Hand-over note: 100 mm collet chuck for BT40 machining centres

I visited a contract machining shop with a row of BT40 machining centres. They want a collet chuck holder for ER25 collets, to hold drills, reamers and end mills with 2 to 16 mm shanks. They buy their own collets and pull studs. With their other customers in the region, I expect 2,000 a year, in lots of a few hundred.

**Must fit**
- Spindle, tool changer and pull stud: BT40, ISO 7388-2 (M16 stud, 17 mm pilot).
- Collets and nut thread: ER25, ISO 15488 (M32 x 1.5). Each collet closes by 1 mm.
- Their slotted ER25 wrenches, used at the standard 104 N m.
- A 10 mm data chip (DIN 69873) in one drive slot.
- Gauge length 100 mm with a collet at nominal size, as in their tool tables.

**Must do**
- Carry 80 N m of cutting torque on a 16 mm shank, and 2 kN sideways at the nut's face.
- Run at up to 15,000 rpm.
- Keep run-out between taper and collet seat within 0.005 mm.
- Let a replacement cutter go back to the same depth. That depth must be adjustable over at least 15 mm and must not drift.
- Release the collet without hammering.
- Take coolant emulsion at up to 80 bar. Most spindles feed it through the centre, but some use the flange (form JF, two 4 mm inlets 27 mm off the axis). One stocked holder must serve both. The centre route needs at least 25 mm² of free section up to the back of the cutter.
- Weigh no more than 1.7 kg without collet, stud and cutter.
- Reach down beside fixtures, so keep it slim ahead of the flange.

**Our side**
We are a tool-holder shop that turns, mills, hardens and grinds steel. We can neither grind nor hard-turn a thread, so a thread stays as it leaves the quench.

---

**What is left to choose**

The standards settle both ends: the BT40 taper and flange at the back, the ER25 seat and thread at the front. I am left with the stem between them, the nut's inside, the depth stop and the coolant routes. I measure from the gauge line toward the nose.

The hardest load is the clamping. At 104 N m and a friction of 0.12, the nut pushes with 104 / (0.24 + 0.12 x 17.9 + 0.12 x 23 mm), about 20 kN. The 8° seat turns that into 20 / tan(8° + 6.8°) = 76 kN of radial squeeze.

**Stem and nose**

A straight 32 mm stem, carrying the thread's diameter back to the flange, would be the simplest to turn. Under 2 kN it would bend about 0.026 mm between flange and nut face. Keeping the flange's 63 mm forward would be stiffest, but over 35 mm of stem it adds 0.48 kg and takes the holder to 1.96 kg. I choose 42 mm, the nut's own diameter. It is three times as stiff as 32 mm and blocks no access that the nut doesn't block already. A cone from 62 to 72 mm brings it down to the thread, with a 3 mm fillet at the flange.

The nose's face goes at 88.3 mm. With the nut's face at 100 mm, the threads overlap by 8.8 mm, lead-ins included. Closing a collet by 1 mm takes 3.6 mm of travel in the seat and 0.9 mm in the nut's 30° cone, 4.5 mm in all. The nut has 5.0 mm before its inner lip meets the nose.

The wall between thread root and seat is 2.6 mm at the mouth. A 34 mm collet touches about 22 mm of the seat, so the mean pressure is 76 kN / (π x 21.9 x 22.3 mm) = 50 MPa, and the hoop stress at the mouth is 50 x 12.5 / 2.6, about 240 MPa. Hardened steel carries that.

The body is 20MnCr5, case-hardened 0.8 mm deep to 58 HRC. Taper and seat need a hard skin, since they rub at every tool and collet change, while the core stays tough.

**Getting the collet out**

The seat's slope is tan 8° = 0.14, close to the friction of steel on steel, so a collet can stick. The nut has to pull it. A concentric lip reaching 1.6 mm behind the collet's 26 mm head would need a 22.8 mm bore, and the head would have to close by 3.2 mm to pass. The collet only closes by 1 mm. So I bore the lip to 25.5 mm and set it 1.35 mm off centre. The collet hooks in tilted, closes by 0.5 mm and springs through, and the high side of the lip then lies 1.6 mm behind its head.

The off-centre bore puts the nut out of balance by 6.5 g·mm. A 2.5 mm hole, 9 mm deep in the nut's back, takes out 6.4 g·mm on the other side.

The nut is 42CrMo4 at about 48 HRC. If one wrench tooth took the whole torque, it would press 5.3 kN on about 25 mm² of slot side, or 210 MPa.

**A stop that stays put**

An M16 screw behind the seat sets the cutter's depth. A closed collet reaches back to about 62 mm, so that is the stop's foremost place. A 16 mm shank must be able to follow it back, so the bore ahead of its thread is 16.5 mm and the thread starts at 44 mm. It ends at 15 mm, ahead of the coolant drillings. A 30 mm screw then travels from 44.6 to 62 mm, with 10.6 mm of its full thread still engaged at the front end.

A second screw as a locknut, 8 mm long, would cut that travel to about 9 mm, and it needs setting twice. I press a 3 x 3 mm nylon pellet into the screw's side instead. The body's thread crests bite 0.85 mm into it and hold the setting by friction.

The screw is hollow, with a 6.2 mm bore from the back and a 1.6 mm slit across its closed front. The slit opens 1.6 x (6 + 6 + 6.2) = 29 mm² from the bore, and even a 2 mm shank can't fall into it. But under a shank it opens only 1.6 x 11 = 17.6 mm² into the 11 mm cup in the screw's front, 7.4 mm² less than the coolant needs. So two 2.5 mm holes, 12 mm deep, stand either side of the slit and add 9.8 mm², which makes 27.4 mm². Each cuts about 14 mm² into the bore's side. The collet holds a 2 mm shank on the axis, clear of both. If the 1.25 mm webs between slit and holes bore 1 kN of a thin drill's thrust alone, they would bend at about 220 MPa, which the hardened screw carries. A 6 mm key turns the screw through the stud bore, or a screwdriver turns it through the empty nose.

**Two coolant routes in one holder**

Centre feed runs straight through the 14 mm bore. Flange feed has to get from 27 mm off the axis to that bore, behind the stop. A single straight drilling would lie about 61° from the axis, and a 4 mm mouth would stretch to over 8 mm and break into the flange's edge. So each inlet slants by only 30°, which also keeps drill and key clear of the taper, and meets a radial 3.3 mm drilling from the rim.

The rim ends are plugged for good with M4 x 4 set screws in anaerobic sealant. The same size of screw, nylon-coated, shuts each inlet. The holder ships ready for centre feed, and for flange feed the user takes the two inlet screws out and fits a solid stud. At 80 bar each plug holds 8 MPa x 12.6 mm² = 101 N.

**Making and balancing it**

The body is turned from 65 mm bar in two chuckings. Two thirds of the bar becomes chips. A forged blank would save much of that, but it needs dies for this one length, and 2,000 a year in small lots doesn't justify them. Slots, chip pocket and cross holes follow, then hardening with the tapped holes plugged.

Grinding follows. The nose thread can't be corrected after the quench, so it serves as the datum for the taper, and pilot and seat are then ground from the taper. The grinding wheel needs room to run out, hence the 17.5 mm reliefs behind pilot and seat and the 43.6 mm neck behind the flange.

The chip pocket leaves the body 58 g·mm out of balance. The opposite drive slot takes the place for a single counter-hole, so two 5 mm holes, 12 mm deep in the changer groove, stand either side of it and take out 56 g·mm. The balancing machine deals with the rest.

Nut and stop screw are turned from 42CrMo4 bar, hardened and blackened. The nut's cone is ground.

**Order of assembly**

1. Wash the body and flush its passages.
2. Set the rim screws in sealant, turn in the inlet screws and test for leaks.
3. Press the pellet into the stop screw and run the screw in through the seat.
4. Oil the nose and run the nut on by hand.

**Check against the brief**

- BT40, ER25, wrench and chip interfaces: met, to the standard sizes.
- Gauge length 100 mm: met, with 5.0 mm of nut travel left for closing.
- Shanks of 2 to 16 mm: met for clamping. Only shanks that reach about 40 mm behind the nut's face are sure to rest on the stop.
- 104 N m on the nut: met; about 240 MPa at the seat's mouth, where the core yields at some 600 MPa, and 210 MPa in a wrench slot, where the nut yields above 1,200 MPa.
- 2 kN sideways: met; 51.8 N m on the nose thread's root section of 2,060 mm³ gives 25 MPa, reversed at every turn. With a notch factor of 3 for the thread and the steady 240 MPa from clamping, 75 / 400 + 240 / 1,000 = 0.43, and the core (endurance about 400 MPa, strength about 1,000 MPa) would tire at 1.
- 80 N m on a 16 mm shank: to be tested. Seat and nut cone squeeze with about 102 kN, and 102 kN x 0.12 x 8 mm gives 98 N m. Thinner shanks hold less in proportion.
- 15,000 rpm: to be tested after balancing.
- Run-out of 0.005 mm: to be measured; grinding aims at 0.003 mm.
- Depth setting: met only for shanks that reach at least 53 mm behind the nut's face; missed for shorter ones, as a 48 mm shank can use just 10 mm of the screw's 17.4 mm. Before release, those need a stop that reaches into the collet and still lets the coolant past. Its tips for the different collet bores have to be worked out, and so has the coolant's way round them: a 5 mm bore opens only 20 mm² even when empty. Drift is to be tested.
- Collet release: not shown yet. The lip hooks behind the head, but the pull on a stuck collet and the bending of the 1.2 mm lip have to be worked out, then tried.
- Centre coolant section: met, 27.4 mm² at its narrowest, where slit and holes open into the stop's cup.
- 80 bar: to be tested on every body. The plugs have no metal seat and rely on sealant and coating.
- Both feeds from one stocked holder: met, but the two flange drillings together open only 17 mm², and going back to centre feed takes new coated screws.
- Mass: met, 1.48 kg.
- Slim front: met, 42 mm beyond the flange fillet.

Two other weak spots remain. Any ovality from the quench stays in the nose thread, so it has to be measured on a trial lot and the thread's clearance set to suit before release. And a solid 16 mm shank leaves only a 0.25 mm gap in the bore, about 13 mm², for coolant to pass outside it; the shop must still be asked whether that is enough. The model still has the stop screw described above, without the reach into the collet that short shanks need before release.

design.py (build123d, millimetres) builds the pieces and their assembly, and ends with product, the parts list, where each made piece names the folder of its shop programs. Its other words: bodies: what moves as one, the first standing still; joins: how the copies of a body hold; joints: a tree, each at 0 in the pose drawn; holds_by: the pair that keeps a setting, or hand, or load; stops: copies that meet at the end of a range; order: each copy with the way it comes from, and how far; show: about six seconds of the product at work; stands: false if it is held, hung or bolted down; mounted: what a wall, door or bench holds; comes_out: pulls right out; part_of: the larger machine; yearly: how many are made in a year; spec: the ratings, loads, sizes and flows of such a product.

FILE: design.py
"""BT40 ER25 collet chuck, 100 mm gauge length, as sold: without collet and pull stud."""
from math import cos, radians, tan

from build123d import *


# Body: z runs from the gauge line toward the nose, +x through the chip pocket.
# BT40 shank, MAS 403 / ISO 7388-2
GAUGE_D, TAPER_L, TAPER = 44.45, 65.4, 7 / 24
FLANGE_D, FLANGE_BACK, FLANGE_FRONT = 63, 2, 27
GROOVE_Z, GROOVE_W, GROOVE_D, GROOVE_ANGLE, GROOVE_R = 16.6, 10, 53, 60, 0.7
SLOT_W, SLOT_FLOOR, SLOT_END, SLOT_R = 16.1, 22.6, 23.8, 0.3
SIDE_BEVEL_X, END_BEVEL_X = 29.9, 30.6  # foot of a slot's chamfers; on the two lands only
NECK_D, NECK_Z, NECK_R = 43.6, 0.9, 0.5
EDGE = 0.6
CHIP_D, CHIP_Z, CHIP_R, CHIP_EDGE = 10, 14.5, 0.5, 0.2  # data chip pocket, DIN 69873
CHIP_DEPTH = 4.6
BALANCE_D, BALANCE_ANGLE = 5, 138
BALANCE_DEPTH = 12  # two holes offset the chip pocket
# BT40 pull stud seat and the through bore; the stop screw has the same M16 thread
PILOT_D, PILOT_L, TAP_D, TAP_PITCH, STUD_DEPTH = 17, 7, 16, 2, 32
RELIEF_D, RELIEF_W = 17.5, 2  # grinding run-out behind pilot and seat
LEAD_D = 16.5  # 45 degree lead-in of both threads, and the plain bore that lets a 16 shank follow the stop
BORE_D = TAP_D - TAP_PITCH
# Flange coolant, form JF. ISO 4026 M4 x 4 set screws plug the cross drillings for good, and shut the inlets;
# those in the inlets are taken out for flange feed.
PORT_ANGLE, PORT_Z = -70, 8.5  # the second port lies opposite
SCREW_D, SCREW_PITCH, SCREW_L, SCREW_SUNK, SCREW_KEY, SCREW_SOCKET = 4, 0.7, 4, 0.2, 2, 1.5
INLET_RADIUS, INLET_SLANT, INLET_SUNK = 27, 30, 1.1
PORT_D = SCREW_D - SCREW_PITCH
TAP_LEAD = 1.5 * SCREW_PITCH  # the full thread ends at each screw's tip, which is tight in this lead; drawn plain
# Front
SHANK_D, SHANK_R, CONE_FROM, CONE_TO, BLEND_R = 42, 3, 62, 72, 1.5
# ER25 nose, ISO 15488
NOSE_Z, THREAD_D, THREAD_PITCH, THREAD_L, THREAD_LEAD_IN = 88.3, 32, 1.5, 14.2, 1
SEAT_D, SEAT_ANGLE, SEAT_EDGE = 25, 8, 0.3
SEAT_L, STOP_TAP_FROM, STOP_TAP_END = 29, 44, 15

# Nut, ER25 to ISO 15488: z = 0 is its front face.
NUT_D, NUT_L, NUT_FACE_D, NUT_FRONT_ANGLE, NUT_EDGE_R = 42, 20.5, 32.4, 30, 1
NUT_BORE, NUT_LAND, NUT_CONE_ANGLE, NUT_CONE_L = 20.6, 0.3, 30, 4.4
LIP_FRONT, LIP_BACK = 5.5, 6.7  # clears the collet's groove, 22 x 3.1, by 0.5 each side, open or closed
LIP_D, LIP_OFFSET, LIP_LEAD_IN, RECESS_D = 25.5, 1.35, 0.4, 28.4  # the collet's head of 26 springs through
TRIM_D, TRIM_DEPTH, TRIM_RADIUS = 2.5, 9, 18.5  # hole that balances the lip
UNDERCUT_D, UNDERCUT_W, UNDERCUT_R = 32.5, 2.5, 0.6
NOTCHES, NOTCH_W, NOTCH_R, NOTCH_FLOOR, NOTCH_L, NOTCH_RAMP = 6, 6.4, 3, 18.2, 14.8, 45
NUT_Z, NUT_TURNED = 97.5, -92  # as it is run on empty
GAUGE_L = 100  # where its face stands with a collet at nominal size

# Stop screw, for shanks of 2 to 16: z = 0 is the face toward the cutter.
STOP_L, STOP_CUP_D, STOP_CHAMFER, POINT_ANGLE = 30, 11, 1.4, 140
STOP_KEY, STOP_SOCKET, STOP_BORE, STOP_BORE_L = 6.05, 8, 6.2, 24  # socket for an ISO 2936 key of 6
STOP_SLIT_W, STOP_SLIT_L = 1.6, 12  # opens as much as a bore of 6
STOP_HOLE_D, STOP_HOLE_RADIUS = 2.5, 3.3  # two holes beside the slit, which is too narrow under a shank
STOP_Z = 52  # takes a shank 48 long
PELLET_D, PELLET_L, PELLET_HOLE, PELLET_EDGE, PELLET_SUNK, PELLET_Z = 3, 3, 2.9, 0.3, 0.15, -25

END_D = GAUGE_D - TAPER_L * TAPER
ROOT_W = GROOVE_W - (FLANGE_D - GROOVE_D) * tan(radians(GROOVE_ANGLE / 2))
SLOT_CENTRE = SLOT_END - SLOT_W / 2
INLET_L = (PORT_Z - FLANGE_BACK) / cos(radians(INLET_SLANT))
PORT_TAP_DEPTH, INLET_TAP_DEPTH = (sunk + SCREW_L + TAP_LEAD for sunk in (SCREW_SUNK, INLET_SUNK))
LEAD_L = (LEAD_D - TAP_D) / 2
SEAT_Z = NOSE_Z - SEAT_L
SEAT_END_D = SEAT_D - 2 * SEAT_L * tan(radians(SEAT_ANGLE))
NUT_FRONT_L = (NUT_D - NUT_FACE_D) / 2 * tan(radians(NUT_FRONT_ANGLE))
NUT_CONE_D = NUT_BORE + 2 * (NUT_CONE_L - NUT_LAND) * tan(radians(NUT_CONE_ANGLE))
NUT_THREAD_END = -LIP_BACK - UNDERCUT_W - (UNDERCUT_D - THREAD_D) / 2
STOP_CUP_DEPTH, STOP_POINT_L = (d / 2 / tan(radians(POINT_ANGLE / 2)) for d in (STOP_CUP_D, STOP_BORE))


def radial(angle, radius, z):
    """A place on the side of a round piece, with its z axis pointing outward."""
    return Rot(0, 0, angle) * Pos(radius, 0, z) * Plane.YZ.location


def corners(sketch, *places):
    """The corners of a half section at the given (diameter, z)."""
    return [sketch.vertices().sort_by_distance((d / 2, z))[0] for d, z in places]


PORTS = [radial(PORT_ANGLE + a, FLANGE_D / 2, PORT_Z) for a in (0, 180)]
INLETS = [Rot(0, 0, PORT_ANGLE + a) * Pos(INLET_RADIUS, 0, FLANGE_BACK) * Rot(0, 180 - INLET_SLANT, 0) for a in (0, 180)]
BALANCE_HOLES = [radial(a, GROOVE_D / 2, GROOVE_Z) for a in (BALANCE_ANGLE, -BALANCE_ANGLE)]
PELLET_SEAT = radial(90, TAP_D / 2, PELLET_Z)


def make_body():
    with BuildPart() as body:
        # Taper, flange and nose
        with BuildSketch(Plane.XZ) as outside:
            Polygon([(d / 2, z) for d, z in [
                (0, -TAPER_L), (END_D, -TAPER_L), (GAUGE_D, 0), (NECK_D, NECK_Z), (NECK_D, FLANGE_BACK),
                (FLANGE_D, FLANGE_BACK), (FLANGE_D, GROOVE_Z - GROOVE_W / 2), (GROOVE_D, GROOVE_Z - ROOT_W / 2),
                (GROOVE_D, GROOVE_Z + ROOT_W / 2), (FLANGE_D, GROOVE_Z + GROOVE_W / 2), (FLANGE_D, FLANGE_FRONT),
                (SHANK_D, FLANGE_FRONT), (SHANK_D, CONE_FROM), (THREAD_D, CONE_TO), (THREAD_D, NOSE_Z), (0, NOSE_Z),
            ]], align=None)
            fillet(corners(outside, (NECK_D, FLANGE_BACK)), NECK_R)
            fillet(corners(outside, (GROOVE_D, GROOVE_Z - ROOT_W / 2), (GROOVE_D, GROOVE_Z + ROOT_W / 2)), GROOVE_R)
            fillet(corners(outside, (SHANK_D, FLANGE_FRONT)), SHANK_R)
            fillet(corners(outside, (SHANK_D, CONE_FROM)), BLEND_R)
            chamfer(corners(outside, (END_D, -TAPER_L), (FLANGE_D, FLANGE_BACK), (FLANGE_D, FLANGE_FRONT)), EDGE)
            chamfer(corners(outside, (THREAD_D, NOSE_Z)), THREAD_LEAD_IN)
        revolve(axis=Axis.Z)

        # BT40 stud seat, through bore, stop screw thread and ER25 seat
        pilot_z, stud_z = PILOT_L - TAPER_L, STUD_DEPTH - TAPER_L
        with BuildSketch(Plane.XZ):
            Polygon([(d / 2, z) for d, z in [
                (0, -TAPER_L), (PILOT_D + 2 * EDGE, -TAPER_L), (PILOT_D, EDGE - TAPER_L), (PILOT_D, pilot_z),
                (RELIEF_D, pilot_z), (RELIEF_D, pilot_z + RELIEF_W), (LEAD_D, pilot_z + RELIEF_W),
                (TAP_D, pilot_z + RELIEF_W + LEAD_L), (TAP_D, stud_z), (BORE_D, stud_z), (BORE_D, STOP_TAP_END),
                (TAP_D, STOP_TAP_END), (TAP_D, STOP_TAP_FROM), (LEAD_D, STOP_TAP_FROM + LEAD_L), (LEAD_D, SEAT_Z - RELIEF_W),
                (RELIEF_D, SEAT_Z - RELIEF_W), (RELIEF_D, SEAT_Z), (SEAT_END_D, SEAT_Z), (SEAT_D, NOSE_Z), (0, NOSE_Z),
            ]], align=None)
        revolve(axis=Axis.Z, mode=Mode.SUBTRACT)
        nose = body.faces().sort_by(Axis.Z)[-1]
        chamfer(nose.inner_wires()[0].edges(), SEAT_EDGE)

        # Drive slots and chip pocket
        slot = make_drive_slot()
        with PolarLocations(0, 2):
            add(slot, mode=Mode.SUBTRACT)
        with Locations(radial(0, SLOT_FLOOR, CHIP_Z)):
            Hole(CHIP_D / 2, CHIP_DEPTH)
        floor, rim = body.edges().filter_by(GeomType.CIRCLE).filter_by(lambda e: abs(e.radius - CHIP_D / 2) < 0.01).sort_by(Axis.X)
        fillet(floor, CHIP_R)
        chamfer(rim, CHIP_EDGE)

        # Balancing holes
        with Locations(*BALANCE_HOLES):
            Hole(BALANCE_D / 2, BALANCE_DEPTH)

        # Coolant drillings to the bore, and their inlets in the back of the flange
        with Locations(*PORTS):
            CounterBoreHole(PORT_D / 2, SCREW_D / 2, PORT_TAP_DEPTH, FLANGE_D / 2)
        with Locations(*INLETS):
            CounterBoreHole(PORT_D / 2, SCREW_D / 2, INLET_TAP_DEPTH, INLET_L)
    return body.part


def make_drive_slot():
    """The room of one drive slot, with its floor radius and rim chamfers."""
    depth = FLANGE_D / 2 - SLOT_FLOOR
    with BuildPart() as slot:
        with BuildSketch(Plane.YZ.offset(SLOT_FLOOR)):
            SlotOverall(2 * SLOT_END, SLOT_W, rotation=90)
        extrude(amount=depth + 1)
        fillet(slot.faces().sort_by(Axis.X)[0].edges(), SLOT_R)
        with BuildSketch(Plane.YZ.offset(SIDE_BEVEL_X)):
            Rectangle(SLOT_W, 2 * SLOT_CENTRE)
        extrude(amount=2, taper=-45)
        with Locations(radial(0, END_BEVEL_X, SLOT_CENTRE)):
            Cone(SLOT_W / 2, SLOT_W / 2 + 2, 2, align=(Align.CENTER, Align.CENTER, Align.MIN))
    return slot.part


def make_nut():
    with BuildPart() as nut:
        # Outside, thread, undercut, lip, recess and pressure cone
        with BuildSketch(Plane.XZ) as section:
            Polygon([(d / 2, z) for d, z in [
                (NUT_BORE, 0), (NUT_BORE, -NUT_LAND), (NUT_CONE_D, -NUT_CONE_L), (RECESS_D, -NUT_CONE_L),
                (RECESS_D, -LIP_FRONT), (0, -LIP_FRONT), (0, -LIP_BACK), (UNDERCUT_D, -LIP_BACK),
                (UNDERCUT_D, -LIP_BACK - UNDERCUT_W), (THREAD_D, NUT_THREAD_END), (THREAD_D, -NUT_L), (NUT_D, -NUT_L),
                (NUT_D, -NUT_FRONT_L), (NUT_FACE_D, 0),
            ]], align=None)
            fillet(corners(section, (NUT_D, -NUT_L), (NUT_D, -NUT_FRONT_L)), NUT_EDGE_R)
            fillet(corners(section, (UNDERCUT_D, -LIP_BACK)), UNDERCUT_R)
            chamfer(corners(section, (THREAD_D, -NUT_L)), EDGE)
        revolve(axis=Axis.Z)

        # The off-centre bore leaves the lip: its chamfer leads the collet in, its square front draws it out
        with BuildSketch(Plane.XY.offset(-LIP_BACK)):
            with Locations((0, LIP_OFFSET)):
                Circle(LIP_D / 2)
        extrude(amount=LIP_BACK - LIP_FRONT, mode=Mode.SUBTRACT)
        chamfer(nut.edges(Select.LAST).filter_by(GeomType.CIRCLE).sort_by(Axis.Z)[0], LIP_LEAD_IN)
        with Locations(Pos(0, -TRIM_RADIUS, -NUT_L) * Rot(180, 0, 0)):
            Hole(TRIM_D / 2, TRIM_DEPTH)

        # Wrench slots, which ramp out toward the back
        with BuildSketch(Plane.YZ.offset(NOTCH_FLOOR)):
            RectangleRounded(NOTCH_W, 2 * NOTCH_L, NOTCH_R)
        notch = extrude(amount=NUT_D / 4, dir=(tan(radians(NOTCH_RAMP)), 0, -1), mode=Mode.PRIVATE)
        with PolarLocations(0, NOTCHES):
            add(notch, mode=Mode.SUBTRACT)
    return nut.part


def make_stop_screw():
    with BuildPart() as screw:
        # A cup for the shank, and a blind coolant bore from the back
        with BuildSketch(Plane.XZ) as section:
            Polygon([(d / 2, z) for d, z in [
                (0, -STOP_CUP_DEPTH), (0, STOP_BORE_L + STOP_POINT_L - STOP_L), (STOP_BORE, STOP_BORE_L - STOP_L),
                (STOP_BORE, -STOP_L), (TAP_D, -STOP_L), (TAP_D, 0), (STOP_CUP_D, 0),
            ]], align=None)
            chamfer(corners(section, (TAP_D, -STOP_L), (TAP_D, 0)), STOP_CHAMFER)
        revolve(axis=Axis.Z)

        # The key turns it from the stud's side
        with BuildSketch(Plane.XY.offset(-STOP_L)):
            RegularPolygon(STOP_KEY / 2, 6, major_radius=False)
        extrude(amount=STOP_SOCKET, mode=Mode.SUBTRACT)

        # The slit takes a screwdriver from the nose, and leads the coolant into and past the shank
        with BuildSketch():
            Rectangle(2 * TAP_D, STOP_SLIT_W)
        extrude(amount=-STOP_SLIT_L, mode=Mode.SUBTRACT)
        with PolarLocations(STOP_HOLE_RADIUS, 2, 90):
            Hole(STOP_HOLE_D / 2, STOP_SLIT_L)
        with Locations(PELLET_SEAT):
            CounterSinkHole(PELLET_HOLE / 2, PELLET_HOLE / 2 + PELLET_EDGE, PELLET_SUNK + PELLET_L, 90)
    return screw.part


def make_lock_pellet():
    """Nylon plug in the stop screw's thread; the crests of the body's thread bite into it and keep the setting."""
    with BuildPart() as pellet:
        Cylinder(PELLET_D / 2, PELLET_L, align=(Align.CENTER, Align.CENTER, Align.MAX))
    return pellet.part


def make_coolant_screw():
    """ISO 4026 M4 x 4."""
    with BuildPart() as screw:
        Cylinder(SCREW_D / 2, SCREW_L, align=(Align.CENTER, Align.CENTER, Align.MAX))
        chamfer(screw.edges().filter_by(GeomType.CIRCLE), SCREW_PITCH / 2)
        with BuildSketch():
            RegularPolygon(SCREW_KEY / 2, 6, major_radius=False)
        extrude(amount=-SCREW_SOCKET, mode=Mode.SUBTRACT)
    return screw.part


LYING = Plane((0, 0, FLANGE_D / 2), x_dir=(0, -1, 0), z_dir=(-1, 0, 0)).location
SCREWS = [LYING * port * Pos(0, 0, -SCREW_SUNK) for port in PORTS]
INLET_SCREWS = [LYING * inlet * Pos(0, 0, -INLET_SUNK) for inlet in INLETS]
PELLET = LYING * Pos(0, 0, STOP_Z) * PELLET_SEAT * Pos(0, 0, -PELLET_SUNK)

if __name__ == "__main__":
    coolant_screw = make_coolant_screw()
    assembly = Compound(children=[
        LYING * make_body(),  # Body-1
        LYING * Pos(0, 0, NUT_Z) * Rot(0, 0, NUT_TURNED) * make_nut(),  # Nut-1
        LYING * Pos(0, 0, STOP_Z) * make_stop_screw(),  # Stop screw-1
        PELLET * make_lock_pellet(),  # Lock pellet-1
        *[place * coolant_screw for place in SCREWS],  # Coolant screw
        *[place * coolant_screw for place in INLET_SCREWS],  # Inlet screw
    ])


def on_axis(z):
    return list((LYING * Pos(0, 0, z)).position)


def thread(male, d, pitch, z0, z1):
    return {"male": male, "d": d, "pitch": pitch, "from": [0, 0, z0], "to": [0, 0, z1]}


def degrees_for(travel, pitch):
    return round(travel / pitch * 360)


NUT_HOME = degrees_for(NUT_Z - LIP_BACK - NOSE_Z, THREAD_PITCH)
NUT_OFF = degrees_for(NUT_Z - NUT_L - NOSE_Z, THREAD_PITCH)
NUT_LOADED = degrees_for(NUT_Z - GAUGE_L, THREAD_PITCH)
STOP_HOME = degrees_for(STOP_Z - STOP_L - STOP_TAP_END + STOP_CHAMFER - (TAP_D - BORE_D) / 2, TAP_PITCH)
STOP_OFF = degrees_for(STOP_Z - STOP_L - STOP_TAP_FROM, TAP_PITCH)
PORT_OFF = degrees_for(-INLET_SUNK - 2 * SCREW_L, SCREW_PITCH)
PORT_HOME = degrees_for(TAP_LEAD, SCREW_PITCH)

product = {
    "name": "BT40 ER25 collet chuck",
    "yearly": 2000,
    "pieces": {
        "Body": {"folder": "body", "material": "case-hardening steel 20MnCr5", "finish": "steel", "threads": [
            thread(True, THREAD_D, THREAD_PITCH, NOSE_Z, NOSE_Z - THREAD_L),
            thread(False, TAP_D, TAP_PITCH, STOP_TAP_FROM, STOP_TAP_END),
            thread(False, TAP_D, TAP_PITCH, PILOT_L + RELIEF_W - TAPER_L, STUD_DEPTH - TAPER_L)]},
        "Nut": {"folder": "nut", "material": "alloy steel 42CrMo4", "finish": "blackened steel", "threads": [
            thread(False, THREAD_D, THREAD_PITCH, -NUT_L, NUT_THREAD_END)]},
        "Stop screw": {"folder": "stop_screw", "material": "alloy steel 42CrMo4", "finish": "blackened steel", "threads": [
            thread(True, TAP_D, TAP_PITCH, 0, -STOP_L)]},
        "Lock pellet": {"folder": "lock_pellet", "material": "PA6", "finish": "white plastic"},
        "Coolant screw": {"bought": "ISO4026 M4x4"},
        "Inlet screw": {"bought": "set screw ISO 4026 M4 x 4, nylon-coated all round to lock and seal, DIN 267-28",
                        "material": "steel", "finish": "blackened steel", "threads": [thread(True, SCREW_D, SCREW_PITCH, 0, -SCREW_L)]},
    },
    "bodies": {"body": ["Body-1", "Coolant screw-1", "Coolant screw-2"], "nut": ["Nut-1"], "stop": ["Stop screw-1", "Lock pellet-1"],
               "valve 1": ["Inlet screw-1"], "valve 2": ["Inlet screw-2"]},
    # The screws in the rim are set in anaerobic thread sealant
    "joins": [["Lock pellet-1", "Stop screw-1", "press"], *[[f"Coolant screw-{n}", "Body-1", "glue"] for n in (1, 2)]],
    "joints": [
        {"name": "clamp", "type": "screw", "on": "body", "moves": "nut", "at": on_axis(NOSE_Z), "axis": [1, 0, 0],
         "pitch": THREAD_PITCH, "range": [NUT_OFF, NUT_HOME], "comes_out": True},
        {"name": "length", "type": "screw", "on": "body", "moves": "stop", "at": on_axis(STOP_Z), "axis": [1, 0, 0],
         "pitch": TAP_PITCH, "range": [STOP_OFF, STOP_HOME], "comes_out": True, "holds_by": ["Lock pellet-1", "Body-1"]},
        *[{"name": f"port {n}", "type": "screw", "on": "body", "moves": f"valve {n}", "at": list(place.position),
           "axis": list(-place.z_axis.direction), "pitch": SCREW_PITCH, "range": [PORT_OFF, PORT_HOME], "comes_out": True,
           "holds_by": [f"Inlet screw-{n}", "Body-1"]} for n, place in enumerate(INLET_SCREWS, 1)],
    ],
    # The nut bottoms only when it is empty: in use the cutter's shank stops it. The screws stop at their threads' ends.
    "stops": [
        {"joint": "clamp", "at": NUT_HOME, "between": ["Nut-1", "Body-1"]},
        {"joint": "length", "at": STOP_HOME, "between": ["Stop screw-1", "Body-1"]},
        *[{"joint": f"port {n}", "at": PORT_HOME, "between": [f"Inlet screw-{n}", "Body-1"]} for n in (1, 2)],
    ],
    "order": [
        {"put": ["Body-1"]},
        *[{"put": [f"{name}-{n}"], "from": list(place.z_axis.direction), "travel": 10}
          for name, places in (("Coolant screw", SCREWS), ("Inlet screw", INLET_SCREWS)) for n, place in enumerate(places, 1)],
        {"group": "stop", "steps": [
            {"put": ["Stop screw-1"]},
            {"put": ["Lock pellet-1"], "from": list(PELLET.z_axis.direction), "travel": 6}]},
        {"put": ["@stop"], "from": [-1, 0, 0], "travel": 70},
        {"put": ["Nut-1"], "from": [-1, 0, 0], "travel": 20},
    ],
    "show": [
        {"move": {"clamp": NUT_OFF}, "seconds": 2},
        {"move": {"length": STOP_HOME, "port 1": PORT_OFF, "port 2": PORT_OFF}, "seconds": 1},
        {"move": {"clamp": NUT_LOADED}, "seconds": 1.5},
        {"move": {"clamp": 0, "port 1": 0, "port 2": 0}, "seconds": 1.5},
    ],
    "stands": False,
    "mounted": ["Body-1"],
    "part_of": "machining centre",
    "spec": {
        "size": [TAPER_L + NUT_Z, FLANGE_D, FLANGE_D],
        "grams": 1480,
        "mates": [["Body-1", "BT40 holder"], ["Body-1", "BT40 stud seat"], ["Body-1", "ER25 chuck"], ["Nut-1", "ER25 nut"]],
        "work": [{"drive": "clamp", "by": "arm", "out": "clamp", "travel": NUT_HOME - NUT_LOADED}],
        "loads": [
            {"joint": "clamp", "newton_metres": 104},
            {"on": "Nut-1", "newtons": 2000, "way": [0, 0, -1], "at": on_axis(NUT_Z)},
            {"on": "Nut-1", "newtons": 20000, "way": [-1, 0, 0], "at": on_axis(NUT_Z - NUT_CONE_L / 2)},
            {"in": "Body-1", "bar": 80},
        ],
        "flows": [
            {"of": "water", "bar": 80, "in": on_axis(1 - TAPER_L), "out": on_axis(NUT_Z - 1), "bore": 6},
            *[{"of": "water", "bar": 80, "in": list((LYING * inlet * Pos(0, 0, -INLET_SUNK / 2)).position), "out": on_axis(NUT_Z - 1),
               "open": {f"port {n}": PORT_OFF}, "shut": {f"port {n}": 0}} for n, inlet in enumerate(INLETS, 1)],
        ],
    },
}
